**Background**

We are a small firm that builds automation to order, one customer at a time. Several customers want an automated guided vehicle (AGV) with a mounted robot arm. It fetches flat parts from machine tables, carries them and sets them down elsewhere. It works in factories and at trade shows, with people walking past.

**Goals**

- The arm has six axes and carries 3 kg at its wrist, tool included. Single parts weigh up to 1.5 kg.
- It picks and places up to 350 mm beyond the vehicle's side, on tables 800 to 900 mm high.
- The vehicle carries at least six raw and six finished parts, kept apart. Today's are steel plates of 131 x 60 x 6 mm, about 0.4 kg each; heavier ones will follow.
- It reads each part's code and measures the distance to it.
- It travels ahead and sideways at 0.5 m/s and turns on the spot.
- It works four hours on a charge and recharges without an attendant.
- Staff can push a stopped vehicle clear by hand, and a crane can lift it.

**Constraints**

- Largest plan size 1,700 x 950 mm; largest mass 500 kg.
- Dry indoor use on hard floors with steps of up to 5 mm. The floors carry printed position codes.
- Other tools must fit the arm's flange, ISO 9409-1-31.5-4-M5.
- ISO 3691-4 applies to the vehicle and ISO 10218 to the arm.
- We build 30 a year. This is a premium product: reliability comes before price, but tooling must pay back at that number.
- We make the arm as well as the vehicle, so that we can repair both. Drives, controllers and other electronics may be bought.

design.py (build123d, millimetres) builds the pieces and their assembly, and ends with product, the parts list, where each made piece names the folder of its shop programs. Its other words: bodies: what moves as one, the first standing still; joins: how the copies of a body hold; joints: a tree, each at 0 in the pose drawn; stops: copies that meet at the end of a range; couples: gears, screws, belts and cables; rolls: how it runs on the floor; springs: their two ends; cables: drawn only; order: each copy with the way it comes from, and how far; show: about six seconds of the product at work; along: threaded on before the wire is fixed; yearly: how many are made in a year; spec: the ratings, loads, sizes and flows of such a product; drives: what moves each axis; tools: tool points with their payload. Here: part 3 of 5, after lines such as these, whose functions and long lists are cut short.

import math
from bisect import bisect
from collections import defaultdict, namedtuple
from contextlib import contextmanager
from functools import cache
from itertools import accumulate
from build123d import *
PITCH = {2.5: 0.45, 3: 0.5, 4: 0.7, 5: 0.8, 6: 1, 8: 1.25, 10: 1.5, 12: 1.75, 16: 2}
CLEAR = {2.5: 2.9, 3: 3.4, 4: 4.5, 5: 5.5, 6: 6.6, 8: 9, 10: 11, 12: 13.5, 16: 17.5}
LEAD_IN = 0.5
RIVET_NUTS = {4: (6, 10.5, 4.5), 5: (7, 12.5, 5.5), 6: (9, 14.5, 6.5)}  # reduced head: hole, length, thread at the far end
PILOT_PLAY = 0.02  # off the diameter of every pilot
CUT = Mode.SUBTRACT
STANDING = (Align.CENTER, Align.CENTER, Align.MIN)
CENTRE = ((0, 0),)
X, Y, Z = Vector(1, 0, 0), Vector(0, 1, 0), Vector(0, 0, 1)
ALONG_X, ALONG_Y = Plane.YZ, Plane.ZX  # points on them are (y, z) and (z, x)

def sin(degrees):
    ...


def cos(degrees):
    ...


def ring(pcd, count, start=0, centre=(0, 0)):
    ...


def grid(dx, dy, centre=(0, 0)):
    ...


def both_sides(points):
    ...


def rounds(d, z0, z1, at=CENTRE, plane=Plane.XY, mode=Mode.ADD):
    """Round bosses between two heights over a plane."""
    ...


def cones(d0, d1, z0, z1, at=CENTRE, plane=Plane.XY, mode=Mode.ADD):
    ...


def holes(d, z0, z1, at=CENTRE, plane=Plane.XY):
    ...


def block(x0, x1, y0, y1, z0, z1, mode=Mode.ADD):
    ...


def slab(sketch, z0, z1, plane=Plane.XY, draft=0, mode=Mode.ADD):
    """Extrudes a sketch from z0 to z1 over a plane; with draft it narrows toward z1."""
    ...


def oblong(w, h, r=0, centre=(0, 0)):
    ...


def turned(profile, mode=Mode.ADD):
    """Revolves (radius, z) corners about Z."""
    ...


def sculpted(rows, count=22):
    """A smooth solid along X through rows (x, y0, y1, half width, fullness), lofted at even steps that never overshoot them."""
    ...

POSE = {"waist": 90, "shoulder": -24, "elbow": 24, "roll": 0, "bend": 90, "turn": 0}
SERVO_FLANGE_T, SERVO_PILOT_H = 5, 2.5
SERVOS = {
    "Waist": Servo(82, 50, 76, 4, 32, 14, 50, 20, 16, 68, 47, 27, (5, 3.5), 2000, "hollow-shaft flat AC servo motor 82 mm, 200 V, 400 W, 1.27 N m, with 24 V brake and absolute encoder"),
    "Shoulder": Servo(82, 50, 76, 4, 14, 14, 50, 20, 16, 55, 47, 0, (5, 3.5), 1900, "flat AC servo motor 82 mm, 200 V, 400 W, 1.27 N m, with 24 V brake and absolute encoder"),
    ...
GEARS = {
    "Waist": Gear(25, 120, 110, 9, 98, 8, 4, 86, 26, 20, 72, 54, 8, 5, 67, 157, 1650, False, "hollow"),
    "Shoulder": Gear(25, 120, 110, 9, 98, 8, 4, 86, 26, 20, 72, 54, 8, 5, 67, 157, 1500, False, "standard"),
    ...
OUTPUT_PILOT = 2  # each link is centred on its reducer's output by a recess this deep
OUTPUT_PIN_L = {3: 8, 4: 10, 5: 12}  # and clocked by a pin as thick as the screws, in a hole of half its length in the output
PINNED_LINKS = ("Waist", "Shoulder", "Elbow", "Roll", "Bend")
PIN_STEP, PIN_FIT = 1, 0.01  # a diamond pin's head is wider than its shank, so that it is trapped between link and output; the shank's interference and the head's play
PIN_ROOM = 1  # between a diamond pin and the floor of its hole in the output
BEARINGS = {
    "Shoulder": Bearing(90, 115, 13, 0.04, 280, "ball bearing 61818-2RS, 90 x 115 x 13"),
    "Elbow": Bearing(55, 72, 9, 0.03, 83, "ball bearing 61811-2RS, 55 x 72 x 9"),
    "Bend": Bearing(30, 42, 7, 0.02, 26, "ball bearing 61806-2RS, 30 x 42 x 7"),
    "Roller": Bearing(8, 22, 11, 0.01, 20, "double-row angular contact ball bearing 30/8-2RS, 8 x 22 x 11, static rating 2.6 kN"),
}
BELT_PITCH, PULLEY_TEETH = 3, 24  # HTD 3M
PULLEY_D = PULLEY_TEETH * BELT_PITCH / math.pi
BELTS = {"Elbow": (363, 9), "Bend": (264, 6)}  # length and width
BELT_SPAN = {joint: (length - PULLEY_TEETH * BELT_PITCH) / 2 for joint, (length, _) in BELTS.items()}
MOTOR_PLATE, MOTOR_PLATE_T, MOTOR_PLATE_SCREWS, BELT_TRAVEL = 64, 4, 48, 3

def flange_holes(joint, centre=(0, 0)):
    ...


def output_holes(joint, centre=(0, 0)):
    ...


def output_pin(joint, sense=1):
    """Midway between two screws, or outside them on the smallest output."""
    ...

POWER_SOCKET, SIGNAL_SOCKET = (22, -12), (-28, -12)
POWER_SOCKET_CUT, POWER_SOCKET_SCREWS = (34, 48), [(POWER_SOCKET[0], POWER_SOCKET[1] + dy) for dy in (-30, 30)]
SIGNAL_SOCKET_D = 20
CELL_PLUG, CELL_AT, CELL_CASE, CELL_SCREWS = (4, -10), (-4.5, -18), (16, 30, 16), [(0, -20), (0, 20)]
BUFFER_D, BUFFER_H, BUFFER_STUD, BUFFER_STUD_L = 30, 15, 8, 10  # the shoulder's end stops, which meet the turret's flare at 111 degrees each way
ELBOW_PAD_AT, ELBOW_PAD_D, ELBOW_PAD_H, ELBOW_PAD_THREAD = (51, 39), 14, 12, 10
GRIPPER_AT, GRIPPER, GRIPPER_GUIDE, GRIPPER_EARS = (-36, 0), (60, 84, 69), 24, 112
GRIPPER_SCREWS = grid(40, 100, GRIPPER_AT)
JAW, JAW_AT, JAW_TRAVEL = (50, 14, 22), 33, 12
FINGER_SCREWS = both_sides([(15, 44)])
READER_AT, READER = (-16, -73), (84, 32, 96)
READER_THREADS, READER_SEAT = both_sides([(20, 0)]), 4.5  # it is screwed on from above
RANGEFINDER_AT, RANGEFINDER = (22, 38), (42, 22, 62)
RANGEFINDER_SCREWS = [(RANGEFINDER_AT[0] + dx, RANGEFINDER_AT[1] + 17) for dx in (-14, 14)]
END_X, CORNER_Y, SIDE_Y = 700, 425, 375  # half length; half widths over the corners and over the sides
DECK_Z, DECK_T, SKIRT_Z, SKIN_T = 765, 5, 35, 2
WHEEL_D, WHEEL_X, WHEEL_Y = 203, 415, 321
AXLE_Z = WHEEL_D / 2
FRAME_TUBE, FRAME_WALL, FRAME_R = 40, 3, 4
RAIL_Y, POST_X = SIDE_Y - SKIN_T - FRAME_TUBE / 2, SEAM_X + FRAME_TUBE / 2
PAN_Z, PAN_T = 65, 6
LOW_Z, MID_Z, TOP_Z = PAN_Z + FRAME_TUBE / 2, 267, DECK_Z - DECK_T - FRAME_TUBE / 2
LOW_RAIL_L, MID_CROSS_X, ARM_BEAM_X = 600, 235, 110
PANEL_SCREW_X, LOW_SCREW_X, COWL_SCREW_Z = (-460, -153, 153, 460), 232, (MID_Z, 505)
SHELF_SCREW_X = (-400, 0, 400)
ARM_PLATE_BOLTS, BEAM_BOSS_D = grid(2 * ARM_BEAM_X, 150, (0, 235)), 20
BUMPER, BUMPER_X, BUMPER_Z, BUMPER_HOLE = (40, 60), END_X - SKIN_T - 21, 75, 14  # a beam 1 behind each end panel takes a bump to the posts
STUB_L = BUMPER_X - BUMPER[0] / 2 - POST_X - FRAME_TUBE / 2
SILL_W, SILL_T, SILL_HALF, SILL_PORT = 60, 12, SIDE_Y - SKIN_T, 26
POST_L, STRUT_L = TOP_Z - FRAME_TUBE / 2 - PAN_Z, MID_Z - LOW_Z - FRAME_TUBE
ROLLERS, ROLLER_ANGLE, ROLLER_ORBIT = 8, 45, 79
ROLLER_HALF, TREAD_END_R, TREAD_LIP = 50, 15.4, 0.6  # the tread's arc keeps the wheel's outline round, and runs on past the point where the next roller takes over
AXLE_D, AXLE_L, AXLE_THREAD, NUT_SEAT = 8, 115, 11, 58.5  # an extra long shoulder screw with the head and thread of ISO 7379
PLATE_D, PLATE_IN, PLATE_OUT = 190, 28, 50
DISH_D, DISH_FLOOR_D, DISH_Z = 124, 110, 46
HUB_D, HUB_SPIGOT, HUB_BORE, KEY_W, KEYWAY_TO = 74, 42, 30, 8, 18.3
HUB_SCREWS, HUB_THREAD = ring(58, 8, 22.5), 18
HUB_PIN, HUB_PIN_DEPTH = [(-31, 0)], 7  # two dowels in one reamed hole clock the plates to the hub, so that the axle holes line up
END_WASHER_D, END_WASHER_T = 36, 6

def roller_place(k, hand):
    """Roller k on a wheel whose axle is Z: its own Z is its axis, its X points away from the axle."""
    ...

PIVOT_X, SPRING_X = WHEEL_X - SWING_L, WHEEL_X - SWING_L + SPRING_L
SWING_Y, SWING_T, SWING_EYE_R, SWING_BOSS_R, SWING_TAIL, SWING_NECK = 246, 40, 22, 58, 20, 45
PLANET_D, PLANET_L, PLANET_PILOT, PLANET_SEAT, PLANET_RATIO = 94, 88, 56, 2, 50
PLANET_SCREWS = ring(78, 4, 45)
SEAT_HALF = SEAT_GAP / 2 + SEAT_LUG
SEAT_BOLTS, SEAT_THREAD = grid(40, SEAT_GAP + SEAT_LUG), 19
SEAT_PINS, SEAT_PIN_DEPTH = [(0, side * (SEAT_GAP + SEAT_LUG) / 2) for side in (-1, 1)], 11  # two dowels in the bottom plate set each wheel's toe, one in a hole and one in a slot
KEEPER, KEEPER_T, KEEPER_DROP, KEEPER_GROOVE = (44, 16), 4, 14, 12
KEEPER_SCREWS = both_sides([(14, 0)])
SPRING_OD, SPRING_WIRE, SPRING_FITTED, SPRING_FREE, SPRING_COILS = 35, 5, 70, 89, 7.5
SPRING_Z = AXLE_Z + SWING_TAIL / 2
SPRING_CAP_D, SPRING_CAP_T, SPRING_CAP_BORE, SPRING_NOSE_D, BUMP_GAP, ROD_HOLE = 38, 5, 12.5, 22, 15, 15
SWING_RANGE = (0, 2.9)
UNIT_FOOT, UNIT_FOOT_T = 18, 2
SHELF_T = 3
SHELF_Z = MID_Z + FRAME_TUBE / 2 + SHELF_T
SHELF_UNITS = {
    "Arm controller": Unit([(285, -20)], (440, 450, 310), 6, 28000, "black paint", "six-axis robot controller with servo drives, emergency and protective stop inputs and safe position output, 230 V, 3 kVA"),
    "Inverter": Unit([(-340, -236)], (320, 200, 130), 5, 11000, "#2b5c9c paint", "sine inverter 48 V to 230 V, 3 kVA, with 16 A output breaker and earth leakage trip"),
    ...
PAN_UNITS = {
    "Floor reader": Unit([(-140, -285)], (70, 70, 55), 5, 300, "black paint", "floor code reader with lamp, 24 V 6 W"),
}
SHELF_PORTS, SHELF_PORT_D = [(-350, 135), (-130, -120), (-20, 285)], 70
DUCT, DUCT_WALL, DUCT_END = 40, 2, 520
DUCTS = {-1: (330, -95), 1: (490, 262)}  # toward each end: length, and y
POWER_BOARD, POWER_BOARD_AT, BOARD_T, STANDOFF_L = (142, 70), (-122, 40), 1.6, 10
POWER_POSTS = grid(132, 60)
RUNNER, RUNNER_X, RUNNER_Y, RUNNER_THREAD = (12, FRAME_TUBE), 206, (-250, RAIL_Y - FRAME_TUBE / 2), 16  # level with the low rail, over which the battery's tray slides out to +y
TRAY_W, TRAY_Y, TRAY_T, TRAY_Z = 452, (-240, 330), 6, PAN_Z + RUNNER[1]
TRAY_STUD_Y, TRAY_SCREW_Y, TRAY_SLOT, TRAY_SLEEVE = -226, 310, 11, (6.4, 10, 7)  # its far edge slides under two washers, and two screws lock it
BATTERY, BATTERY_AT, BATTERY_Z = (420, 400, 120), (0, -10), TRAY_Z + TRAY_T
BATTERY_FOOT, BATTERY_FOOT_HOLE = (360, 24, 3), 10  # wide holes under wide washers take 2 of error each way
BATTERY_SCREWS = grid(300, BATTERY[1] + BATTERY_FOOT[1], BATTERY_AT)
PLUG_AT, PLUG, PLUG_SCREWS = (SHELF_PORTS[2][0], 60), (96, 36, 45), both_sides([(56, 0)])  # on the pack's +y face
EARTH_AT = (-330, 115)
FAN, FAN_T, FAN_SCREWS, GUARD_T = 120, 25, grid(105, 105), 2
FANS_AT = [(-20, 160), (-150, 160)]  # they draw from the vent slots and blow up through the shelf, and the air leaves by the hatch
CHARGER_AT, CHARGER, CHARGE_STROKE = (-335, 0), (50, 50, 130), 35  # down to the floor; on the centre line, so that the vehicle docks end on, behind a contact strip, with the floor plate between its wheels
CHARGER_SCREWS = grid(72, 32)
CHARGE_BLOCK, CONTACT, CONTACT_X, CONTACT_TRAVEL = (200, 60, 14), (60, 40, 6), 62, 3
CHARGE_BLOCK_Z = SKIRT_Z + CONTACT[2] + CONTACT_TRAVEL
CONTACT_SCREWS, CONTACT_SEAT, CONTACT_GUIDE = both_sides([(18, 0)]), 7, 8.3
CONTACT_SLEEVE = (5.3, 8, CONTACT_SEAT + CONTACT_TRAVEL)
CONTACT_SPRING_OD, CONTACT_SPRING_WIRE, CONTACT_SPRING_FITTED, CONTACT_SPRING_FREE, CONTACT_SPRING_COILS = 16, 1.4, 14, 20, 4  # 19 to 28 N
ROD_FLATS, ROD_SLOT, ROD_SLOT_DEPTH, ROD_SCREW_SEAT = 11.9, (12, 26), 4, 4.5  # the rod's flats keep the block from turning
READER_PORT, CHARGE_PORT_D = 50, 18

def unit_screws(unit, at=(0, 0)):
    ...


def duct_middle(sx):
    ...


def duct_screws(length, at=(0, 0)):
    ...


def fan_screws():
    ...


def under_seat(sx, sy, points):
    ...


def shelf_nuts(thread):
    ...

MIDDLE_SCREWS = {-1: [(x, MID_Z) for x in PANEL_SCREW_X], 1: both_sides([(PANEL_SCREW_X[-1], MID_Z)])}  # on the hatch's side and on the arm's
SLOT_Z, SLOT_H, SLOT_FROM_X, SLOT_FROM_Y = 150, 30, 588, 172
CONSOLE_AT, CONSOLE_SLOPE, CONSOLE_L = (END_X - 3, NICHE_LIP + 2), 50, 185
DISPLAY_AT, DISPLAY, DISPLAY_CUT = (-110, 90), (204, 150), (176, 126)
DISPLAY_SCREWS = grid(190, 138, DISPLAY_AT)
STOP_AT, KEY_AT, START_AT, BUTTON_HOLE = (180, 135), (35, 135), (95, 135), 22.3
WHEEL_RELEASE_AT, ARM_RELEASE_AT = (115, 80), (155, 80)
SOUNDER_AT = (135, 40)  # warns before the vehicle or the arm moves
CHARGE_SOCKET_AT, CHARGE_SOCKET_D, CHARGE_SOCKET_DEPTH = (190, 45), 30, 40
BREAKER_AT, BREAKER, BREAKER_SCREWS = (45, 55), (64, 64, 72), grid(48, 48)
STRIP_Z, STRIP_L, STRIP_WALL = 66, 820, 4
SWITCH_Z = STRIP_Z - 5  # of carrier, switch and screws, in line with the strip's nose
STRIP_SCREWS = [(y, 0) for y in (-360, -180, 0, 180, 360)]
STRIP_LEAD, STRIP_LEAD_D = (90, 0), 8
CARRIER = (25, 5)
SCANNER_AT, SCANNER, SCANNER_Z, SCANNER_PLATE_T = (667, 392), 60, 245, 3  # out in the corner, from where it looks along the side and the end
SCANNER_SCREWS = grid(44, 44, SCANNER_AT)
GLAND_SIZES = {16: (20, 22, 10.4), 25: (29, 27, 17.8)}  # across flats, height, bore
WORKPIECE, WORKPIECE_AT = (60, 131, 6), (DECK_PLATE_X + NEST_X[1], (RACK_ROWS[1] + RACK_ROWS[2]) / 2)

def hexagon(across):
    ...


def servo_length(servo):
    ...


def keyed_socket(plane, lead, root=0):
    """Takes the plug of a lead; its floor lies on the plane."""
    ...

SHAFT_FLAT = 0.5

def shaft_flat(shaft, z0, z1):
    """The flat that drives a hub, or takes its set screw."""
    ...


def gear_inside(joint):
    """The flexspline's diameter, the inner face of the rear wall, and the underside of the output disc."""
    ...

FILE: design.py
@cache
def make_gear_housing(joint):
    gear, servo = GEARS[joint], SERVOS[joint]
    cup, floor, disc = gear_inside(joint)
    with BuildPart() as housing:
        rounds(gear.body - PILOT_PLAY, -gear.depth, gear.out_z - OUTPUT_PILOT - 1)
        chamfer(housing.edges().filter_by(GeomType.CIRCLE), LEAD_IN)
        rounds(gear.od, 0, gear.flange)
        holes(CLEAR[gear.screw], 0, gear.flange, flange_holes(joint))
        holes(cup + 0.6, floor, disc)
        holes(gear.out_d + 0.1, disc - 0.1, gear.out_z)
        holes(servo.shaft + 0.1 if gear.belted else servo.pilot, -gear.depth, floor)
        if not gear.belted:
            holes(servo.screw, -gear.depth, 8 - gear.depth, ring(servo.pcd, 4, 45))
    return housing.part


@cache
def make_gear_output(joint):
    gear, servo = GEARS[joint], SERVOS[joint]
    cup, floor, disc = gear_inside(joint)
    with BuildPart() as output:
        rounds(gear.out_d - PILOT_PLAY, disc, gear.out_z)
        chamfer(output.edges().sort_by(Axis.Z)[-1], LEAD_IN)
        rounds(cup, floor + 0.5, disc)
        holes(cup - 2, floor, disc)
        holes(gear.out_screw, gear.out_z, disc + 1, output_holes(joint))
        holes(gear.out_screw + PIN_STEP * (joint in PINNED_LINKS), gear.out_z, gear.out_z - OUTPUT_PIN_L[gear.out_screw] / 2, output_pin(joint, -1 if gear.belted else 1))
        if servo.bore:  # a liner keeps the cables off the spinning shaft
            rear = -gear.depth - servo_length(servo)
            rounds(servo.bore - 0.8, rear, disc)
            holes(servo.bore - 2, rear, gear.out_z)
    return output.part


@cache
def make_wave_generator(joint):
    gear, servo = GEARS[joint], SERVOS[joint]
    cup, floor, disc = gear_inside(joint)
    low, high = floor + 0.6, min(floor + 11, disc - 0.5)
    with BuildPart() as socket:  # driven by the shaft's flat, and set with retaining compound
        rounds(servo.shaft + 0.04, low, high)
        shaft_flat(servo.shaft + 0.04, low, high)
    with BuildPart() as generator:
        rounds(cup - 2.2, low, high)
        if gear.belted:
            end = -gear.depth - BELTS[joint][1] - (8 if joint == "Elbow" else 5)
            rounds(servo.shaft, end, low)
            shaft_flat(servo.shaft, end, -gear.depth)
        else:
            add(socket.part, mode=CUT)
    return generator.part


PULLEY_FLANGE = 1.5


@cache
def make_pulley(joint):
    width, shaft = BELTS[joint][1] + 1, SERVOS[joint].shaft
    with BuildPart() as pulley:
        rounds(PULLEY_D + 4, -width / 2 - PULLEY_FLANGE, width / 2 + PULLEY_FLANGE)
        holes(PULLEY_D + 5, -width / 2, width / 2)
        rounds(PULLEY_D - 0.76, -width / 2, width / 2)
        holes(shaft + 0.02, -width, width)
        holes(3, 0, PULLEY_D, plane=ALONG_X)
    return pulley.part


@cache
def make_belt(joint):
    width = BELTS[joint][1]
    with BuildPart() as belt:
        with BuildSketch():
            SlotCenterToCenter(BELT_SPAN[joint], PULLEY_D + 2)
            SlotCenterToCenter(BELT_SPAN[joint], PULLEY_D - 0.76, mode=CUT)
        extrude(amount=width / 2, both=True)
    return belt.part


@cache
def make_stop_pad(high):
    with BuildPart() as pad:
        rounds(ELBOW_PAD_D, 0, high)
        fillet(pad.edges().sort_by(Axis.Z)[-1], 2)
        rounds(8, -ELBOW_PAD_THREAD, 0)
    return pad.part


@cache
def make_shoulder_buffer():
    with BuildPart() as buffer:
        rounds(BUFFER_D, 0, BUFFER_H)
        fillet(buffer.edges().sort_by(Axis.Z)[-1], 1)
        rounds(BUFFER_STUD, -BUFFER_STUD_L, 0)
    return buffer.part


PLANET_SHOULDER = WHEEL_Y - DISH_Z - SWING_Y - PLANET_SEAT
PLANET_SHAFT_END = PLANET_SHOULDER + 2 * DISH_Z - 1
SUN_SCREW_Z = 16 - PLANET_L


@cache
def make_planetary_housing():
    servo = SERVOS["Wheel"]
    with BuildPart() as case:
        rounds(PLANET_D, -PLANET_L, 0)
        rounds(PLANET_PILOT, 0, SWING_T / 2 - PLANET_SEAT)
        chamfer(case.edges().filter_by(GeomType.CIRCLE).group_by(Axis.Z)[-1], 1)
        holes(8, 0, -16, PLANET_SCREWS)
        holes(servo.screw, -PLANET_L, 10 - PLANET_L, ring(servo.pcd, 4, 45))
        holes(servo.pilot, -PLANET_L, 4 - PLANET_L)
        holes(30.2, 4 - PLANET_L, -50)
        holes(62.2, -50, -19.9)
        holes(38.1, -20, SWING_T)
        holes(8, 0, PLANET_D, [(0, SUN_SCREW_Z)], ALONG_X)  # for the key of the set screw
    return case.part


@cache
def make_planetary_output():
    with BuildPart() as shaft:
        rounds(62, -49.9, -20)
        rounds(38, -20, PLANET_SHOULDER)
        rounds(HUB_BORE - 0.02, PLANET_SHOULDER, PLANET_SHAFT_END)
        chamfer(shaft.edges().sort_by(Axis.Z)[-1], 1)
        block(10, KEYWAY_TO - 0.3, 0.01 - KEY_W / 2, KEY_W / 2 - 0.01, PLANET_SHOULDER + 10, PLANET_SHAFT_END - 10)  # parallel key 8 x 7
        holes(8, PLANET_SHAFT_END, PLANET_SHAFT_END - 20)
    return shaft.part


@cache
def make_planetary_input():
    with BuildPart() as sun:
        rounds(30, 4.5 - PLANET_L, -50.2)
        holes(SERVOS["Wheel"].shaft + 0.02, -PLANET_L, SERVOS["Wheel"].shaft_l + 1 - PLANET_L)
        holes(5, 0, 15, [(0, SUN_SCREW_Z)], ALONG_X)
    return sun.part


sockets = defaultdict(list)  # for each unit: where a lead lands on it, and that lead's diameter


@cache
def make_unit(name):
    """A closed electrical unit on two screw feet, with a keyed socket for each of its leads."""
    unit = {**SHELF_UNITS, **PAN_UNITS}[name]
    w, d, h = unit.size
    with BuildPart() as case:
        slab(oblong(w, d, 3), 0, h)
        block(-w / 2 - UNIT_FOOT, w / 2 + UNIT_FOOT, -d / 2, d / 2, 0, UNIT_FOOT_T)
        holes(CLEAR[unit.screw], 0, UNIT_FOOT_T, unit_screws(unit))
        if name in PAN_UNITS:
            holes(READER_PORT - 10, 0, 6)
        elif w > 100:
            for k in range(-3, 4):
                block(k * w / 9 - w / 36, k * w / 9 + w / 36, -d / 2, 3 - d / 2, 0.2 * h, 0.8 * h, CUT)
        for plane, lead in sockets[name]:
            keyed_socket(plane, lead)
    return case.part


@cache
def make_duct(length):
    with BuildPart() as duct:
        block(-length / 2, length / 2, -DUCT / 2, DUCT / 2, 0, DUCT)
        block(-length / 2, length / 2, DUCT_WALL - DUCT / 2, DUCT / 2 - DUCT_WALL, DUCT_WALL, DUCT, CUT)
        with Locations((0, 0, 10)), GridLocations(20, 0, length // 20 - 1, 1):
            Box(8, DUCT, DUCT, align=STANDING, mode=CUT)
        holes(CLEAR[4], 0, DUCT_WALL, duct_screws(length))
    return duct.part


@cache
def make_battery():
    w, d, h = BATTERY
    face = ALONG_Y.offset(d / 2)
    with BuildPart() as pack:
        slab(oblong(w, d, 6), 0, h)
        fillet(pack.edges().group_by(Axis.Z)[-1], 3)
        slab(oblong(BATTERY_FOOT[0], d + 2 * BATTERY_FOOT[1], 5), 0, BATTERY_FOOT[2])
        holes(BATTERY_FOOT_HOLE, 0, BATTERY_FOOT[2], [(x - BATTERY_AT[0], y - BATTERY_AT[1]) for x, y in BATTERY_SCREWS])
        slab(oblong(PLUG[1] - 9.6, PLUG[0] - 9.6, 4, PLUG_AT[::-1]), 0, -12, face, mode=CUT)
        holes(4, 0, -10, [(PLUG_AT[1] + z, PLUG_AT[0] + x) for x, z in PLUG_SCREWS], face)
    return pack.part


@cache
def make_battery_plug():
    w, h, long = PLUG
    with BuildPart() as plug:
        slab(oblong(w - 10, h - 10, 4), -11, 0)
        slab(oblong(w + 30, h, 5), 0, 4)
        slab(oblong(w, h, 5), 4, long)
        holes(CLEAR[4], 0, 4, PLUG_SCREWS)
    return plug.part


@cache
def make_backup_cell():
    w, long, h = CELL_CASE
    with BuildPart() as cell:
        slab(oblong(w, long, 2), 0, h)
        fillet(cell.edges().group_by(Axis.Z)[-1], 1.5)
        slab(oblong(w - 6, long + 18, 3), 0, 2)
        holes(CLEAR[3], 0, 2, CELL_SCREWS)
    return cell.part


@cache
def make_fan():
    with BuildPart() as fan:
        slab(oblong(FAN, FAN, 6), 0, FAN_T)
        holes(FAN - 5, 0, FAN_T)
        holes(CLEAR[4], 0, FAN_T, FAN_SCREWS)
        rounds(42, 0, FAN_T - 2)
        block(-FAN / 2, FAN / 2, -2, 2, 0, 3)
        block(-2, 2, -FAN / 2, FAN / 2, 0, 3)
        with PolarLocations(37, 7), Locations(Location((0, 0, 14), (35, 0, 0))):
            Box(36, 22, 1.5)
    return fan.part

@cache
def make_fan_guard():  # its filter mat is left off
    with BuildPart() as guard:
        with BuildSketch():
            for d in range(FAN - 2, 20, -16):
                Circle(d / 2)
                Circle(d / 2 - 2, mode=CUT)
            for angle in (45, -45):
                Rectangle(math.dist(FAN_SCREWS[0], FAN_SCREWS[-1]), 3, rotation=angle)
            with Locations(*FAN_SCREWS):
                Circle(5)
                Circle(CLEAR[4] / 2, mode=CUT)
        extrude(amount=GUARD_T)
    return guard.part


@cache
def make_scanner_body():
    with BuildPart() as scanner:
        slab(oblong(SCANNER, SCANNER, 6), SLOT_Z + SLOT_H + 4 - SCANNER_Z, 0)
        cones(56, 50, SLOT_Z + SLOT_H + 4 - SCANNER_Z, SLOT_Z + 3 - SCANNER_Z)
        holes(4, 0, -8, grid(44, 44))
    return scanner.part


CHARGE_ROD_END = CHARGE_BLOCK_Z + CHARGE_BLOCK[2] - ROD_SLOT_DEPTH - PAN_Z


@cache
def make_push_rod_case():
    w, d, h = CHARGER
    with BuildPart() as case:
        slab(oblong(w, d, 6), 0, h)
        block(-43, 43, -d / 2, d / 2, 0, 5)
        holes(CLEAR[5], 0, 5, CHARGER_SCREWS)
        slab(oblong(24.1, 24.1), 20, 40 + CHARGE_STROKE, mode=CUT)
        holes(16.1, 0, 20)
    return case.part


@cache
def make_push_rod():
    with BuildPart() as rod:
        rounds(16, CHARGE_ROD_END, 20 + CHARGE_STROKE)
        slab(oblong(24, 24), 20 + CHARGE_STROKE, 40 + CHARGE_STROKE)
        holes(8, CHARGE_ROD_END, CHARGE_ROD_END + 18)
        for side in (-1, 1):
            block(side * ROD_FLATS / 2, side * 8, -8, 8, CHARGE_ROD_END, CHARGE_ROD_END + ROD_SLOT_DEPTH + 1, CUT)
    return rod.part


@cache
def make_tape_switch():
    with BuildPart() as tape:
        block(2 - STRIP_L / 2, STRIP_L / 2 - 2, -7, 7, 0, 4)
    return tape.part


@cache
def make_display():
    with BuildPart() as display:
        slab(oblong(*DISPLAY, 5), 0, 5)
        slab(oblong(*DISPLAY_CUT, 2), -32, 0)
        slab(oblong(154, 90), 4, 5, mode=CUT)
        holes(CLEAR[4], 0, 5, [(x - DISPLAY_AT[0], y - DISPLAY_AT[1]) for x, y in DISPLAY_SCREWS])
    return display.part


@cache
def make_button(kind):
    """A 22 mm panel switch or sounder."""
    head = {"stop": [(15, 0), (15, 8), (10, 8), (10, 16), (20, 18), (20, 26, 5), (0, 30)], "key": [(14.5, 0), (14.5, 12), (10, 20), (0, 20)], "start": [(14.5, 0), (14.5, 10), (11, 10), (11, 12), (0, 12)],
            "guarded": [(14.5, 0), (14.5, 16), (11.5, 16), (11.5, 10), (0, 10)], "sounder": [(14.5, 0), (14.5, 18, 3), (0, 18)]}[kind]
    with BuildPart() as button:
        turned([(0, -45), (10, -45), (10, -14), (11, -14), (11, 0), *head])
        if kind == "key":
            slab(oblong(22, 20, 6, (0, 29)), -1.5, 1.5, ALONG_X)
    return button.part


@cache
def make_charge_socket():
    r = CHARGE_SOCKET_D / 2
    with BuildPart() as body:
        turned([(0, -CHARGE_SOCKET_DEPTH), (r - 1, -CHARGE_SOCKET_DEPTH), (r - 1, -14), (r, -14), (r, 0), (19, 0), (19, 3), (16, 3), (16, 8), (18, 8), (18, 22, 2), (0, 22)])
    return body.part


BREAKER_TERMINALS = grid(32, 32)


@cache
def make_breaker():
    w, h, deep = BREAKER
    with BuildPart() as breaker:
        slab(oblong(w, h, 4), -deep, 0)
        rounds(8, 0, 14)
        holes(4, 0, -10, BREAKER_SCREWS)
        for x, y in BREAKER_TERMINALS:
            keyed_socket(Plane((x, y, -deep), X, -Z), 10)
    return breaker.part


@cache
def make_breaker_handle():
    with BuildPart() as handle:
        slab(oblong(*BREAKER[:2], 5), 0, 4)
        cones(48, 44, 4, 16)
        slab(oblong(12, 44, 4), 16, 34)
        holes(8.2, 0, 13)
        holes(CLEAR[4], 0, 4, BREAKER_SCREWS)
        holes(8, -6, 6, [(12, 26)], ALONG_X)  # for a padlock
    return handle.part


@cache
def make_gland(thread):
    across, high, bore = GLAND_SIZES[thread]
    r, dome = thread / 2, across / 2 + 0.5
    with BuildPart() as gland:
        turned([(0, -8), (r, -8), (r, 7), (dome, 7), (dome, high, 4), (0, high)])
        slab(hexagon(across), 0, 4)
        holes(bore, -8, high)
    return gland.part


@cache
def make_power_connector():
    w, h = POWER_SOCKET_CUT
    with BuildPart() as plug:
        slab(oblong(w - 1, h - 1, 3), -12, 0)
        slab(oblong(w + 8, h + 28, 5), 0, 4)
        slab(oblong(w + 8, h + 4, 5), 4, 26)
        slab(oblong(w + 4, h + 2, 5), 26, 72, draft=4)
        rounds(30, 72, 90)
        holes(CLEAR[4], 0, 4, [(x - POWER_SOCKET[0], y - POWER_SOCKET[1]) for x, y in POWER_SOCKET_SCREWS])
    return plug.part


@cache
def make_signal_connector():
    r = SIGNAL_SOCKET_D / 2
    with BuildPart() as plug:
        turned([(0, -12), (r, -12), (r, 0), (15, 0), (15, 3), (12, 3), (12, 10), (15, 10), (15, 28), (12, 30), (12, 50), (7, 62), (0, 62)])
    return plug.part


JAW_ROOT = -GRIPPER[2] - GRIPPER_GUIDE
RACK_L = 44


@cache
def make_gripper_body():
    w, d, h = GRIPPER
    with BuildPart() as body:
        slab(oblong(w, d, 5), -h, 0)
        slab(oblong(w, GRIPPER_EARS, 5), -5, 0)
        holes(CLEAR[4], -5, 0, [(x - GRIPPER_AT[0], y - GRIPPER_AT[1]) for x, y in GRIPPER_SCREWS])
    return body.part


@cache
def make_gripper_guide():
    outer = JAW_AT + JAW[1] / 2
    with BuildPart() as guide:
        slab(oblong(GRIPPER[0] - 8, GRIPPER[1] + 4, 3), JAW_ROOT, -GRIPPER[2])
        for side in (-1, 1):
            block(0, side * 16.6, side * outer, side * (outer - RACK_L - JAW_TRAVEL), JAW_ROOT + 4.9, JAW_ROOT + 15.1, CUT)
            block(side * 3.9, side * 13.1, side * (outer + 0.5), side * (outer - JAW[1] - JAW_TRAVEL - 0.5), JAW_ROOT, JAW_ROOT + 5, CUT)
    return guide.part


@cache
def make_gripper_jaw():
    inner, outer = JAW_AT - JAW[1] / 2, JAW_AT + JAW[1] / 2
    with BuildPart() as jaw:
        block(0.35, 16.5, outer - RACK_L, outer, JAW_ROOT + 5, JAW_ROOT + 15)
        block(4, 13, inner, outer, JAW_ROOT - 0.3, JAW_ROOT + 5)
        block(-JAW[0] / 2, JAW[0] / 2, inner, outer, JAW_ROOT - JAW[2], JAW_ROOT - 0.3)
        holes(4, outer, outer - 9, [(JAW_ROOT - JAW[2] + 7, x) for x, _ in FINGER_SCREWS], ALONG_Y)
    return jaw.part


@cache
def make_part_reader(part):
    w, d, h = READER
    with BuildPart() as reader:
        if part == "foot":
            slab(oblong(w, d, 6), -32, 0)
            holes(4, 0, -9, READER_THREADS)
        elif part == "case":
            slab(oblong(w + 2, 40, 14, (0, -52)), -d / 2 - 1, d / 2 + 1, Plane.XZ)
        else:
            slab(oblong(w - 24, d - 4, 6), -h - 12, -72)
            rounds(26, -h - 34, -h - 12)
    return reader.part


@cache
def make_rangefinder():
    w, d, h = RANGEFINDER
    with BuildPart() as finder:
        slab(oblong(w, d, 3), -h, 0)
        block(-w / 2 + 2, w / 2 - 2, 0, 23, -4, 0)
        holes(CLEAR[4], -4, 0, [(x - RANGEFINDER_AT[0], y - RANGEFINDER_AT[1]) for x, y in RANGEFINDER_SCREWS])
        holes(12, -h, 2 - h, both_sides([(10, 0)]))
    return finder.part


@cache
def make_workpiece():
    with BuildPart() as piece:
        slab(oblong(*WORKPIECE[:2], 3), 0, WORKPIECE[2])
    return piece.part


PENDANT_AT, PENDANT_TILT = (500, -215), 15
PENDANT_ROWS = [(-122, -50, 50, 8, 3), (-116, -72, 72, 15, 4), (-95, -84, 84, 19, 5), (0, -86, 86, 20, 5), (80, -84, 84, 24, 4), (108, -68, 68, 21, 3), (120, -40, 40, 10, 2.5)]
PENDANT_FACE = Pos(0, 0, 50) * Rot(0, -PENDANT_TILT, 0)
PENDANT_TOP = 17


@cache
def make_pendant_case():
    with BuildPart() as shell:
        add(sculpted(PENDANT_ROWS, 16))
        slab(oblong(136, 104, 4, (-28, 0)), PENDANT_TOP, 40, mode=CUT)
        holes(44, PENDANT_TOP, 40, [(78, 42), (78, -30)])
    with BuildPart() as case:
        add(PENDANT_FACE * shell.part)
        slab(oblong(30, 110, 12, (-85, 0)), 0, 22)
        slab(oblong(56, 120, 24, (26, 0)), 0, 50, draft=-8)
    return case.part


@cache
def make_pendant_part(part):
    with BuildPart() as piece:
        if part == "screen":
            slab(oblong(134, 102, 4), 0, 1)
        elif part == "collar":
            rounds(42, 0, 10)
        elif part == "stop":
            turned([(0, 0), (9, 0), (9, 6), (15, 8), (15, 16, 4), (0, 18)])
        else:
            turned([(0, 0), (20, 0), (7, 14), (7, 24), (14, 28), (14, 36, 4), (0, 38)])
    return piece.part


# ================================================================ assembly, in the order of building
# Every screw without a lock nut is set with medium threadlocker.
places, bodies, pieces = defaultdict(list), defaultdict(list, frame=[]), {}
order, joins, joints, couples, drives, stops, springs, cables = [], [], [], [], [], [], [], []
benches = [order]
HERE = Location()
FLIP = Rot(180, 0, 0)
AXIS_NAMES = {"Waist": "waist", "Shoulder": "shoulder", "Elbow": "elbow", "Roll": "forearm roll", "Bend": "wrist bend", "Turn": "flange turn"}
AXIS_SENSE = {"Waist": 1, "Shoulder": -1, "Elbow": 1, "Roll": 1, "Bend": 1, "Turn": 1}  # about the Z of each reducer
SCREW_NAMES = {"ISO4762": "Cap screw", "ISO7380": "Button screw", "ISO10642": "Countersunk screw", "ISO4017": "Hexagon bolt", "ISO4026": "Set screw", "ROD": "Stud"}


def point(frame, *p):
    return [round(v, 4) for v in (frame * Pos(*p)).position]


def way(frame, direction):
    return [round(v, 6) for v in (frame * Pos(direction)).position - frame.position]


def place(piece, at, body="frame"):
    """Adds a copy, and gives its name."""
    places[piece].append(at)
    name = f"{piece}-{len(places[piece])}"
    bodies[body].append(name)
    return name


def step(names, frame, direction, travel):
    benches[-1].append({"put": names, "from": way(frame, direction), "travel": travel} if benches[-1] else {"put": names})
    return names


def put(piece, at, body="frame", frame=HERE, come=Z, travel=60):
    return step([place(piece, at, body)], frame, come, travel)[0]


@contextmanager
def group(name, frame=HERE, come=Z, travel=100, path=None):
    """What is built aside and then put in as one."""
    benches.append([])
    yield
    steps = benches.pop()
    benches[-1].append({"group": name, "steps": steps})
    if path:
        benches[-1].append({"put": ["@" + name], "path": path})
    else:
        step(["@" + name], frame, come, travel)


def screws(d, length, frame, points, z, body="frame", up=1, standard="ISO4762", travel=0, finish=None):
    """Screws that bear at height z of a frame, their heads toward up."""
    piece = f"{SCREW_NAMES[standard]} M{d:g}x{length}"
    pieces[piece] = {"bought": f"{standard} M{d:g}x{length}", "finish": finish or ("blackened steel" if standard == "ISO4762" else "zinc steel")}
    return step([place(piece, frame * Pos(x, y, z) * (HERE if up > 0 else FLIP), body) for x, y in points], frame, up * Z, travel or length + 2)


def set_screw(d, length, frame, shaft, body, travel):
    """Bears on the flat of a shaft that lies along the frame's Z."""
    screws(d, length, frame * ALONG_X.location, CENTRE, shaft / 2 - SHAFT_FLAT + length, body, standard="ISO4026", travel=travel)


def grommets(d, t, frame, points, holder):
    """In holes of a sheet whose top is the frame's XY plane."""
    piece = f"Grommet {d}x{t}"
    pieces[piece] = bought(f"rubber grommet for a {d} mm hole, {d} x {d - 4}, {t} mm panel", "black rubber", 0.005 * d * (t + 10), "rubber", flexible=True)
    joins.extend([name, holder, "snap"] for name in step([place(piece, frame * Pos(x, y, 0)) for x, y in points], frame, Z, t + 6))


def rivet_nuts(thread, frame, points, holder):
    """Set from the side that the frame's Z points to."""
    piece, (hole, length, threaded) = f"Rivet nut M{thread}", RIVET_NUTS[thread]
    pieces[piece] = bought(f"blind rivet nut M{thread}, reduced head, sheet 0.5-3, steel", "zinc steel", 0.013 * thread ** 3, threads=tapped(thread, CENTRE, threaded - length, -length))
    joins.extend([name, holder, "crimp"] for name in step([place(piece, frame * Pos(x, y, 0)) for x, y in points], frame, Z, length + 2))


def lock_nuts(frame, points, z):
    """M4, on the underside of a sheet."""
    step([place("Lock nut M4", frame * Pos(x, y, z) * FLIP) for x, y in points], frame, -Z, 10)


def dowels(d, length, frame, points, z, body, holder, up=1):
    piece = f"Dowel pin {d}x{length}"
    pieces[piece] = {"bought": f"ISO2338 {d}x{length}"}
    names = step([place(piece, frame * Pos(x, y, z), body) for x, y in points], frame, up * Z, length)
    joins.extend([name, holder, "press"] for name in names)


def hinge(name, on, moves, frame, limits=None, axis=Z, **more):
    joints.append({"name": name, "type": "hinge", "on": on, "moves": moves, "at": point(frame, 0, 0, 0), "axis": way(frame, axis), **({"range": list(limits)} if limits else {}), **more})


def tapped(d, points, z0, z1, male=False, pitch=None):
    return [{"male": male, "d": d, "pitch": pitch or PITCH[d], "from": [x, y, z0], "to": [x, y, z1]} for x, y in points]


def radial_thread(d, z, r0, r1):
    return [{"male": False, "d": d, "pitch": PITCH[d], "from": [r0, 0, z], "to": [r1, 0, z]}]


def bought(name, finish, grams, material="steel", **more):
    return {"bought": name, "finish": finish, "grams": round(grams, 1), "material": material, **more}


def output_frame(joint, at):
    """The reducer's output, turned as its link stands."""
    return at * Rot(0, 0, AXIS_SENSE[joint] * POSE[joint.lower()])


def diamond_pin(joint, at, body, link):
    """Pressed into the link, for the output of the reducer that stands at this frame."""
    gear = GEARS[joint]
    d, length, [(x, y)] = gear.out_screw, OUTPUT_PIN_L[gear.out_screw], output_pin(joint, -1 if gear.belted else 1)
    piece = f"Diamond pin {d}x{length}"
    pieces[piece] = bought(f"shouldered diamond locating pin {d} x {length}, shank m6, head {d + PIN_STEP} g6, hardened", "bright steel", 0.006 * d * d * length)
    where = output_frame(joint, at) * Pos(x, y, gear.out_z - length / 2 + PIN_ROOM) * Rot(0, 0, math.degrees(math.atan2(y, x)))
    joins.append([put(piece, where, body, at, -Z, length), link, "press"])


def bearing(joint, at, inner_body, outer_body, frame, come):
    spec = BEARINGS[joint]
    for part, share in (("inner", 0.4), ("outer", 0.6)):
        pieces[f"{joint} bearing {part} ring"] = bought(spec.name, "bright steel", share * spec.grams, "bearing steel")
    return step([place(f"{joint} bearing inner ring", at, inner_body), place(f"{joint} bearing outer ring", at, outer_body)], frame, come, spec.width + 22)


def motor(joint, at, body, rotor_body, travel=40):
    """A servo motor, put in shaft first. Gives its stator and its rotor."""
    servo = SERVOS[joint]
    parts = {"stator": (0.48, "black paint"), "rotor": (0.24, "bright steel"), "brake": (0.2, "grey steel"), "encoder": (0.08, "black plastic")}
    for part, (share, finish) in parts.items():
        pieces[f"{joint} motor {part}"] = bought(servo.name, finish, share * servo.grams)
    return step([place(f"{joint} motor {part}", at, rotor_body if part == "rotor" else body) for part in parts], at, -Z, travel)[:2]


def reducer(joint, at, body, link, input_body, come=Z):
    """A strain wave unit, with its dowel unless the link carries a pin. Gives the output and the wave generator."""
    gear, servo = GEARS[joint], SERVOS[joint]
    name = f"strain wave reducer, {gear.kind} unit {gear.size}, {gear.ratio} to 1, {gear.rated} N m, with crossed roller bearing and seal"
    pieces[f"{joint} reducer housing"] = bought(name, "blackened steel" if joint == "Turn" else "grey steel", 0.6 * gear.grams, threads=[] if gear.belted else tapped(servo.screw, ring(servo.pcd, 4, 45), -gear.depth, 8 - gear.depth))
    pieces[f"{joint} reducer output"] = bought(name, "bright steel", 0.28 * gear.grams, threads=tapped(gear.out_screw, output_holes(joint), gear.out_z, gear_inside(joint)[2] + 1))
    pieces[f"{joint} wave generator"] = bought(name, "bright steel", 0.12 * gear.grams)
    names = [place(f"{joint} reducer housing", at, body), place(f"{joint} reducer output", output_frame(joint, at), link), place(f"{joint} wave generator", at, input_body)]
    if joint in PINNED_LINKS:
        step(names, at, come, 50)
    else:
        with group(joint.lower() + " reducer", at, come, 50):
            step(names, at, come, 0)
            length = OUTPUT_PIN_L[gear.out_screw]
            dowels(gear.out_screw, length, output_frame(joint, at), output_pin(joint), gear.out_z - length / 2, link, names[1])
    hinge(input_body, body, input_body, at)
    return names[1:]


def arm_axis(joint, body, link, at, limits, speed, unit, by, input_body):
    """limits are the controller's, from the arm's own zero."""
    gear, name, sense = GEARS[joint], AXIS_NAMES[joint], AXIS_SENSE[joint]
    hinge(name, body, link, at, [v - POSE[joint.lower()] for v in limits], sense * Z)
    couples.append({"follows": input_body, "drive": name, "ratio": -sense * gear.ratio, "between": unit[::-1], "unit": True})
    drives.append({"joint": name, "by": by, "rated": gear.rated, "peak": gear.peak, "speed": speed, "brake": True})


def inline_drive(joint, at, body, link, limits, speed):
    """Motor and reducer in line, joined on the bench and screwed into the link that carries them."""
    gear, servo, rotor = GEARS[joint], SERVOS[joint], joint.lower() + " rotor"
    with group(joint.lower() + " drive", at, Z, gear.depth + servo_length(servo) + 35):
        unit = reducer(joint, at, body, link, rotor)
        by = motor(joint, at * Pos(0, 0, -gear.depth), body, rotor, servo_length(servo) + 30 if servo.bore else 20)
        screws(servo.screw, 12 if servo.screw == 4 else 10, at, ring(servo.pcd, 4, 45), -gear.depth - SERVO_FLANGE_T, body, -1)
    joins.append([unit[1], by[1], "glue"])  # retaining compound; the shaft's flat carries the torque
    screws(gear.screw, {9: 20, 7: 14, 5: 12}[gear.flange], at, flange_holes(joint), gear.flange, body, travel=45)
    arm_axis(joint, body, link, at, limits, speed, unit, by, rotor)


def belt_motor(joint, at, body):
    """A motor on its slotted plate, whose underside is at the frame's origin."""
    servo, rotor = SERVOS[joint], joint.lower() + " rotor"
    with group(joint.lower() + " motor", at, Z, servo_length(servo) + 30):
        put("Motor plate", at, body)
        by = motor(joint, at, body, rotor, 25)
        screws(servo.screw, 8, at, ring(servo.pcd, 4, 45), -SERVO_FLANGE_T, body, -1)
    screws(4, 12, at, grid(MOTOR_PLATE_SCREWS, MOTOR_PLATE_SCREWS), MOTOR_PLATE_T, body)
    hinge(rotor, body, rotor, at)
    return by


def belt_stage(joint, at, body, flat):
    """Pulleys and belt; the frame lies in the belt's middle on the motor's axis, with X toward the reducer, whose shaft has its flat at that angle."""
    name, (length, width), shaft = joint.lower(), BELTS[joint], SERVOS[joint].shaft
    pieces[f"{joint} pulley"] = bought(f"hubless flanged pulley for {width} mm toothed belt of 3 mm pitch, {PULLEY_TEETH} teeth, bore 8, with M3 set screw hole", "aluminium", 1.4 * width + 3, "aluminium",
                                       threads=radial_thread(3, 0, PULLEY_D / 2 - 0.38, shaft / 2))
    pieces[f"{joint} belt"] = bought(f"timing belt HTD 3M, {width} wide, endless, {length} long, {length // BELT_PITCH} teeth", "black rubber", length * width * 0.0025, "rubber")
    pulleys = []
    for frame, turning in ((at, name + " rotor"), (at * Pos(BELT_SPAN[joint], 0, 0) * Rot(0, 0, flat), name + " input")):
        pulleys.append(put(f"{joint} pulley", frame, turning, at, Z, 25))
        set_screw(3, 6, frame, shaft, turning, 9)
    belt = place(f"{joint} belt", at * Pos(BELT_SPAN[joint] / 2, 0, 0), body)
    benches[-1].append({"put": [belt], "in_place": "wound"})  # the endless belt goes on together with its pulleys, and is tensioned by the motor plate's slots
    couples.append({"follows": name + " rotor", "drive": name + " input", "between": pulleys[::-1], "belt": belt})


def weld(first, *others):
    joins.extend([first, other, "weld"] for other in others)


def side_of(sy):
    """Turns what is drawn for the -y side, or for the +x end, to the other."""
    return HERE if sy < 0 else Rot(0, 0, 180)


def build_frame():
    pan = put("Bottom plate", Pos(0, 0, PAN_Z - PAN_T))
    weld(pan, *step([place("Sill", Pos(sx * x, 0, PAN_Z - PAN_T - SILL_T)) for sx in (-1, 1) for x in (PIVOT_X, SPRING_X)], HERE, -Z, 20))
    upright = Rot(0, -90, 0)
    rails = {}
    for sy in (-1, 1):
        side = side_of(sy) * Pos(0, -RAIL_Y, 0)
        low = put("Low rail", side * Pos(0, 0, LOW_Z))
        struts = step([place("Strut", side * Pos(sx * (LOW_RAIL_L - FRAME_TUBE - 20) / 2, 0, (LOW_Z + MID_Z) / 2) * upright * Rot(sx * 90 - 90, 0, 0)) for sx in (-1, 1)], HERE, Z, 60)
        posts = step([place("Post", side * Pos(sx * POST_X, 0, PAN_Z + POST_L / 2) * upright) for sx in (-1, 1)], HERE, Z, 60)
        middle = put("Middle rail", side * Pos(0, 0, MID_Z), come=sy * Y)
        top = put("Top rail", side * Pos(0, 0, TOP_Z))
        weld(pan, low, *posts)
        weld(low, *struts)
        weld(middle, *struts, *posts)
        weld(top, *posts)
        for sx in (-1, 1):
            weld(top, put("Lifting block", Pos(sx * (POST_X + FRAME_TUBE / 2), sy * RAIL_Y, TOP_Z) * side_of(-sx), come=sx * X))
        rails[sy] = middle, top, low, posts
    for sx in (-1, 1):
        stubs = step([place("Bumper stub", Pos(sx * (BUMPER_X - BUMPER[0] / 2 - STUB_L / 2), sy * RAIL_Y, LOW_Z)) for sy in (-1, 1)], HERE, sx * X, 20)
        weld(put("Bumper beam", side_of(-sx) * Pos(BUMPER_X, 0, BUMPER_Z), come=sx * X, travel=20), *stubs)
        for sy, stub in zip((-1, 1), stubs):
            weld(stub, rails[sy][3][sx * sy < 0])
        weld(put("Battery runner", Pos(sx * RUNNER_X, 0, PAN_Z)), pan, rails[1][2])
    across = Rot(0, 0, 90)
    for sx in (-1, 1):
        weld(put("Cross rail", Pos(sx * MID_CROSS_X, 0, MID_Z) * across), rails[-1][0], rails[1][0])
        weld(put("Cross rail", Pos(sx * POST_X, 0, TOP_Z) * across), rails[-1][1], rails[1][1])
        beam = put("Arm beam", Pos(sx * ARM_BEAM_X, 0, TOP_Z) * across)
        weld(beam, rails[-1][1], rails[1][1], *step([place("Beam boss", Pos(x, y, TOP_Z)) for x, y in ARM_PLATE_BOLTS if x * sx > 0], HERE, Z, 50))
    for sy, (middle, top, low, posts) in rails.items():  # after welding and coating
        face = side_of(sy) * Plane.XZ.offset(SIDE_Y - SKIN_T).location
        rivet_nuts(5, face, [(x, TOP_Z) for x in (-POST_X, *PANEL_SCREW_X, POST_X)], top)
        rivet_nuts(5, face, MIDDLE_SCREWS[sy], middle)
        rivet_nuts(5, face, both_sides([(LOW_SCREW_X, LOW_Z)]), low)
        for sx, post in zip((-1, 1), posts):
            rivet_nuts(5, face, [(sx * POST_X, z) for z in COWL_SCREW_Z], post)
        rivet_nuts(6, Pos(0, sy * RAIL_Y, MID_Z + FRAME_TUBE / 2), [(x, 0) for x in SHELF_SCREW_X], middle)
    for sx in (-1, 1):
        grommets(BUMPER_HOLE, FRAME_WALL, side_of(-sx) * ALONG_X.offset(BUMPER_X - BUMPER[0] / 2).location * Pos(STRIP_LEAD[0], SWITCH_Z) * FLIP, CENTRE, f"Bumper beam-{1 + (sx > 0)}")


def corner_name(sx, sy):
    return f"{'front' if sx < 0 else 'rear'} {'right' if sy > 0 else 'left'}"


def axle_frame(sx, sy, y):
    """On a wheel's axle, Z outward and X down."""
    return Plane((sx * WHEEL_X, sy * y, AXLE_Z), (0, 0, -1), (0, sy, 0)).location


wheels = []


def build_drive_module(sx, sy):
    corner = corner_name(sx, sy)
    swing, wheel, rotor = corner + " swing arm", corner + " wheel", corner + " rotor"
    pivot = Plane((sx * PIVOT_X, sy * SWING_Y, AXLE_Z), (sx, 0, 0), (0, sy, 0)).location
    foot = Pos(sx * PIVOT_X, sy * SWING_Y, PAN_Z) * side_of(-sy)
    lug = foot * Pos(0, -SEAT_HALF, AXLE_Z - PAN_Z) * Rot(90, 0, 0)
    face, rod = axle_frame(sx, sy, SWING_Y + PLANET_SEAT), Pos(sx * SPRING_X, sy * SWING_Y, 0)
    servo = SERVOS["Wheel"]
    screws(12, 150, rod, CENTRE, PAN_Z - PAN_T, up=-1, standard="ISO4017")
    put("Nut M12", rod * Pos(0, 0, PAN_Z), travel=150)
    _, drop_stop = [put("Thin nut M12", rod * Pos(0, 0, AXLE_Z - SWING_TAIL / 2 - 6 * k), travel=140) for k in (2, 1)]
    dowels(6, 16, foot, SEAT_PINS, -PAN_T, "frame", "Bottom plate-1")
    with group(corner + " drive", path=[[0, 0, 119], [sx * 30, 0, 0], [0, 0, 7.5], [0, -sy * 50, 0], [sx * 350, 0, 0]]):
        arm = put("Swing arm", pivot, swing)
        for end in (HERE, FLIP):
            joins.append([put("Pivot bush", pivot * end * Pos(0, 0, SWING_T / 2), swing, pivot * end, Z, 20), arm, "press"])
        put("Hinge seat", foot, come=-Z)
        put("Pivot pin", lug, "frame", lug, Z, 95)
        put("Keeper", lug * Pos(0, KEEPER_DROP, 0), travel=20)
        screws(5, 12, lug * Pos(0, KEEPER_DROP, 0), KEEPER_SCREWS, KEEPER_T)
        with group(corner + " gearmotor", face, -Z, 145):
            _, output, sun = step([place("Wheel reducer housing", face, swing), place("Wheel reducer output", face, wheel), place("Wheel reducer input", face, rotor)], face, Z, 0)
            by = motor("Wheel", face * Pos(0, 0, -PLANET_L), swing, rotor)
            screws(4, 12, face, ring(servo.pcd, 4, 45), -PLANET_L - SERVO_FLANGE_T, swing, -1)
            set_screw(5, 8, face * Pos(0, 0, SUN_SCREW_Z), servo.shaft, rotor, 45)
        screws(8, 20, face, PLANET_SCREWS, SWING_T / 2 - PLANET_SEAT - 8.5, swing)
    screws(8, 30, HERE, under_seat(sx, sy, SEAT_BOLTS), PAN_Z - PAN_T - SILL_T, up=-1)
    spring = put("Wheel spring", rod * Pos(0, 0, SPRING_Z), travel=100)
    cap = put("Spring cap", rod * Pos(0, 0, SPRING_Z + SPRING_FITTED), travel=90)
    put("Nut M12", rod * Pos(0, 0, SPRING_Z + SPRING_FITTED + SPRING_CAP_T), travel=30)
    put("Thin nut M12", rod * Pos(0, 0, SPRING_Z + SPRING_FITTED + SPRING_CAP_T + 10.8), travel=20)
    hinge(swing, "frame", swing, pivot, SWING_RANGE, -sx * sy * Z)
    hinge(wheel, swing, wheel, face, axis=sy * Z)
    hinge(rotor, swing, rotor, face, axis=sy * Z)
    stops.extend([{"joint": swing, "at": SWING_RANGE[0], "between": [arm, drop_stop]}, {"joint": swing, "at": SWING_RANGE[1], "between": [arm, cap]}])
    springs.append({"copy": spring, "from": [swing, point(rod, 0, 0, SPRING_Z)], "to": ["frame", point(rod, 0, 0, SPRING_Z + SPRING_FITTED)]})
    couples.append({"follows": rotor, "drive": wheel, "ratio": PLANET_RATIO, "between": [sun, output], "unit": True})
    drives.append({"joint": wheel, "by": by, "rated": 57, "peak": 114, "speed": 318, "brake": True})


def build_wheel(sx, sy):
    """Seen from above, the top rollers of the four wheels form an X."""
    corner, hand = corner_name(sx, sy), sx * sy
    wheel, at, treads = corner + " wheel", axle_frame(sx, sy, WHEEL_Y), []
    with group(wheel, at, Z, 110):
        hub = put("Wheel hub", at, wheel)
        for end in (HERE, FLIP):
            dowels(6, 16, at * end, HUB_PIN, PLATE_IN - 10, wheel, hub)
            put("Right wheel plate" if hand > 0 else "Left wheel plate", at * end, wheel, at * end, Z, 25)
            screws(6, 25, at * end, HUB_SCREWS, DISH_Z - 6.5, wheel, finish="zinc steel")
        for k in range(ROLLERS):
            roller, axis = f"{corner} roller {k + 1}", at * roller_place(k, hand)
            with group(roller, axis, X, 60):
                core, tread = put("Roller core", axis, roller), put("Roller tread", axis, roller, axis, Z, 100)
                put("Roller spacer", axis, wheel, axis, Z, 95)
                for end in (HERE, FLIP):
                    rings = bearing("Roller", axis * end * Pos(0, 0, ROLLER_HALF - BEARINGS["Roller"].width), wheel, roller, axis * end, Z)
                    joins.append([rings[1], core, "press"])
            put("Shoulder screw", axis * Pos(0, 0, NUT_SEAT), wheel, axis, Z, 135)
            put("Flange nut M6", axis * FLIP * Pos(0, 0, NUT_SEAT), wheel, axis, -Z, 25)
            joins.append([tread, core, "overmould"])
            hinge(roller, wheel, roller, axis)
            treads.append(tread)
    put("End washer", at * Pos(0, 0, DISH_Z), wheel, at, Z, 20)
    screws(8, 20, at, CENTRE, DISH_Z + END_WASHER_T, wheel, standard="ISO10642")
    wheels.append([wheel, *treads])


def put_unit(name, unit, z, travel):
    pieces[name] = bought(unit.name, unit.finish, unit.grams)
    for at in unit.at:
        benches[-1].append({"put": [place(name, Pos(*at, z))], "path": [[0, 0, 8], travel]}) if travel else put(name, Pos(*at, z), travel=unit.size[2] + 15)
        screws(unit.screw, 8 if name in PAN_UNITS else {4: 12, 5: 14, 6: 16}[unit.screw], HERE, unit_screws(unit, at), z + UNIT_FOOT_T, travel=unit.size[2] + 15 if name in PAN_UNITS else 0)


def put_board(name, frame, posts, body="frame"):
    step([place("Standoff", frame * Pos(x, y, 0), body) for x, y in posts], frame, Z, 10)
    put(name, frame * Pos(0, 0, STANDOFF_L), body, frame, Z, 20)
    screws(3, 6, frame, posts, STANDOFF_L + BOARD_T, body)


def build_battery():
    """With the side panel off, its plug drawn and two screws out, the battery slides out on its tray on to a trolley."""
    studs = both_sides([(RUNNER_X, TRAY_STUD_Y)])
    step([place("Tray sleeve", Pos(x, y, TRAY_Z)) for x, y in studs], HERE, Z, 15)
    step([place("Wide washer M6", Pos(x, y, TRAY_Z + TRAY_SLEEVE[2])) for x, y in studs], HERE, Z, 15)
    screws(6, 20, HERE, studs, TRAY_Z + TRAY_SLEEVE[2] + 1.6)
    with group("battery", come=Y, travel=640):
        put("Battery tray", Pos(0, 0, TRAY_Z))
        put("Battery", Pos(*BATTERY_AT, BATTERY_Z))
        step([place("Wide washer M6", Pos(x, y, BATTERY_Z + BATTERY_FOOT[2])) for x, y in BATTERY_SCREWS], HERE, Z, 15)
        screws(6, 10, HERE, BATTERY_SCREWS, BATTERY_Z + BATTERY_FOOT[2] + 1.6)
    screws(6, 16, HERE, both_sides([(RUNNER_X, TRAY_SCREW_Y)]), BATTERY_Z)
    put("Battery plug", BATTERY_PLUG, "frame", BATTERY_PLUG, Z, 20)
    screws(4, 12, BATTERY_PLUG, PLUG_SCREWS, 4)


BATTERY_PLUG = Plane((PLUG_AT[0], BATTERY_AT[1] + BATTERY[1] / 2, BATTERY_Z + PLUG_AT[1]), X, Y).location
CONTACT_BODIES = {-1: "left contact", 1: "right contact"}


def build_contact(sx, block_at, carrier):
    """A spring presses it down, and it slides and rocks on two sleeves."""
    at, name = block_at * Pos(sx * CONTACT_X, 0, -CONTACT_TRAVEL), CONTACT_BODIES[sx]
    spring = put("Contact spring", at, "charging rod", come=-Z, travel=20)
    contact = put("Charging contact", at * Pos(0, 0, -CONTACT[2]), name, come=-Z, travel=10)
    step([place("Contact sleeve", at * Pos(x, y), name) for x, y in CONTACT_SCREWS], HERE, Z, 20)
    washers = step([place("Washer M5", at * Pos(x, y, CONTACT_SLEEVE[2]), name) for x, y in CONTACT_SCREWS], HERE, Z, 12)
    screws(5, 16, at, CONTACT_SCREWS, CONTACT_SLEEVE[2] + 1, name)
    joints.append({"name": name, "type": "slide", "on": "charging rod", "moves": name, "at": point(at, 0, 0, 0), "axis": [0, 0, 1], "range": [0, CONTACT_TRAVEL], "after": {"charging rod": 20}})
    stops.extend([{"joint": name, "at": 0, "between": [washers[0], carrier]}, {"joint": name, "at": CONTACT_TRAVEL, "between": [contact, carrier]}])
    springs.append({"copy": spring, "from": [name, point(at, 0, 0, 0)], "to": ["charging rod", point(at, 0, 0, CONTACT_SPRING_FITTED)]})

def build_lower_bay():
    put("Washer M5", Pos(*EARTH_AT, PAN_Z))
    screws(5, 8, HERE, [EARTH_AT], PAN_Z + 1)
    put_unit("Floor reader", PAN_UNITS["Floor reader"], PAN_Z, None)
    charger = Pos(*CHARGER_AT, PAN_Z) * Rot(0, 0, 90)
    grommets(CHARGE_PORT_D, PAN_T, charger, both_sides([(CONTACT_X, 0)]), "Bottom plate-1")
    case, rod = step([place("Push rod case", charger), place("Push rod", charger, "charging rod")], HERE, Z, 240)
    screws(5, 10, charger, CHARGER_SCREWS, 5)
    under = charger * Pos(0, 0, CHARGE_BLOCK_Z - PAN_Z)
    with group("charging block", come=-Z, travel=25):
        carrier = put("Charging block", under, "charging rod")
        for sx in (-1, 1):
            build_contact(sx, under, carrier)
    put("Washer M8", under * Pos(0, 0, ROD_SCREW_SEAT - 1.6), "charging rod", come=-Z, travel=20)
    screws(8, 20, under, CENTRE, ROD_SCREW_SEAT - 1.6, "charging rod", -1)
    joints.insert(0, {"name": "charging rod", "type": "slide", "on": "frame", "moves": "charging rod", "at": point(charger, 0, 0, 0), "axis": [0, 0, -1], "range": [0, CHARGE_STROKE]})
    stops.extend({"joint": "charging rod", "at": end, "between": [rod, case]} for end in (0, CHARGE_STROKE))
    drives.append({"joint": "charging rod", "by": [case, rod], "rated": 200, "peak": 300, "speed": 15, "brake": True})


def build_shelf():
    put("Shelf", Pos(0, 0, SHELF_Z - SHELF_T), come=-Y, travel=760)
    screws(6, 18, HERE, [(x, side * RAIL_Y) for x in SHELF_SCREW_X for side in (-1, 1)], SHELF_Z)
    for thread in RIVET_NUTS:
        rivet_nuts(thread, Pos(0, 0, SHELF_Z), shelf_nuts(thread), "Shelf-1")
    grommets(SHELF_PORT_D, SHELF_T, Pos(0, 0, SHELF_Z), SHELF_PORTS, "Shelf-1")
    for sx, (length, _) in DUCTS.items():
        pieces[f"Wiring duct {length}"] = bought(f"slotted wiring duct {DUCT} x {DUCT}, {length} long", "grey plastic", 0.26 * length, "PVC")
        put(f"Wiring duct {length}", Pos(*duct_middle(sx), SHELF_Z))
        screws(4, 12, HERE, duct_screws(length, duct_middle(sx)), SHELF_Z + DUCT_WALL)
    for at in FANS_AT:
        put("Fan", Pos(*at, SHELF_Z))
        put("Fan guard", Pos(*at, SHELF_Z + FAN_T))
    screws(4, 40, HERE, fan_screws(), SHELF_Z + FAN_T + GUARD_T)
    put_board("Power board", Pos(*POWER_BOARD_AT, SHELF_Z), POWER_POSTS)
    for name, unit in SHELF_UNITS.items():
        put_unit(name, unit, SHELF_Z, [0, -630, 0] if name == "Arm controller" else None)


CONSOLE = Plane((CONSOLE_AT[0], 0, CONSOLE_AT[1]), (0, 1, 0), (sin(CONSOLE_SLOPE), 0, cos(CONSOLE_SLOPE))).location
BREAKER_BACK = CONSOLE * Pos(*BREAKER_AT, -SKIN_T)


def build_cowl(sx):
    end = side_of(-sx)
    face = end * ALONG_X.offset(END_X - SKIN_T).location
    with group("console cowl" if sx > 0 else "front cowl", come=sx * X, travel=200):
        panel = put("Console end panel" if sx > 0 else "End panel", face)
        plain = put("Corner cover", end * Rot(90, 0, 0), "frame", end, -X)
        slotted = put("Slotted corner cover", end * Rot(-90, 0, 0), "frame", end, -X)
        weld(panel, plain, slotted)
        weld(put("Slot floor", end * Pos(0, 0, SLOT_Z - SKIN_T), "frame", end, -Y), panel, slotted)
        weld(put("Scanner plate", end * Pos(0, 0, SCANNER_Z), "frame", end, -Y), panel, slotted)
        put("Laser scanner", end * Pos(*SCANNER_AT, SCANNER_Z), "frame", end, -Y, 120)
        screws(4, 10, end, SCANNER_SCREWS, SCANNER_Z + SCANNER_PLATE_T)
        if sx > 0:
            weld(panel, put("Console", CONSOLE, travel=160))
            put("Display", CONSOLE * Pos(*DISPLAY_AT), "frame", CONSOLE, Z, 40)
            screws(4, 12, CONSOLE, DISPLAY_SCREWS, 5, standard="ISO7380")
            lock_nuts(CONSOLE, DISPLAY_SCREWS, -SKIN_T)
            put("Breaker", BREAKER_BACK, "frame", CONSOLE, -Z, 20)
            put("Breaker handle", CONSOLE * Pos(*BREAKER_AT), "frame", CONSOLE, Z, 20)
            screws(4, 14, CONSOLE * Pos(*BREAKER_AT), BREAKER_SCREWS, 4, standard="ISO7380")
            for name, at in (("Stop button", STOP_AT), ("Key switch", KEY_AT), ("Start button", START_AT), ("Brake release button", WHEEL_RELEASE_AT), ("Brake release button", ARM_RELEASE_AT),
                             ("Sounder", SOUNDER_AT), ("Charge socket", CHARGE_SOCKET_AT)):
                put(name, CONSOLE * Pos(*at), "frame", CONSOLE, Z, 50)
                put("Panel nut M30" if name == "Charge socket" else "Panel nut M22", CONSOLE * Pos(*at, -SKIN_T) * FLIP, "frame", CONSOLE, -Z, 50)
        grommets(STRIP_LEAD_D, SKIN_T, face * Pos(STRIP_LEAD[0], SWITCH_Z) * FLIP, CENTRE, panel)
        profile = end * Pos(END_X, 0, STRIP_Z) * Rot(90, 0, 0)
        inside = face * Pos(0, SWITCH_Z, SKIN_T + STRIP_WALL)
        with group(f"{'rear' if sx > 0 else 'front'} contact strip", end, X, 30):
            strip = put("Contact strip", profile)
            with group(f"{'rear' if sx > 0 else 'front'} switch", end, Y, STRIP_L + 10):
                carrier = put("Strip carrier", inside)
                joins.append([put("Tape switch", inside * Pos(0, 0, CARRIER[1]), "frame", inside, Z, 10), carrier, "glue"])
            joins.append([put("Strip cap", profile * Pos(0, 0, STRIP_L / 2), "frame", profile, Z, 10), strip, "glue"])
            joins.append([put("Strip cap", profile * Pos(0, 0, -STRIP_L / 2 - 2), "frame", profile, -Z, 10), strip, "glue"])
        screws(4, 10, face * Pos(0, SWITCH_Z, 0), STRIP_SCREWS, 0, up=-1)
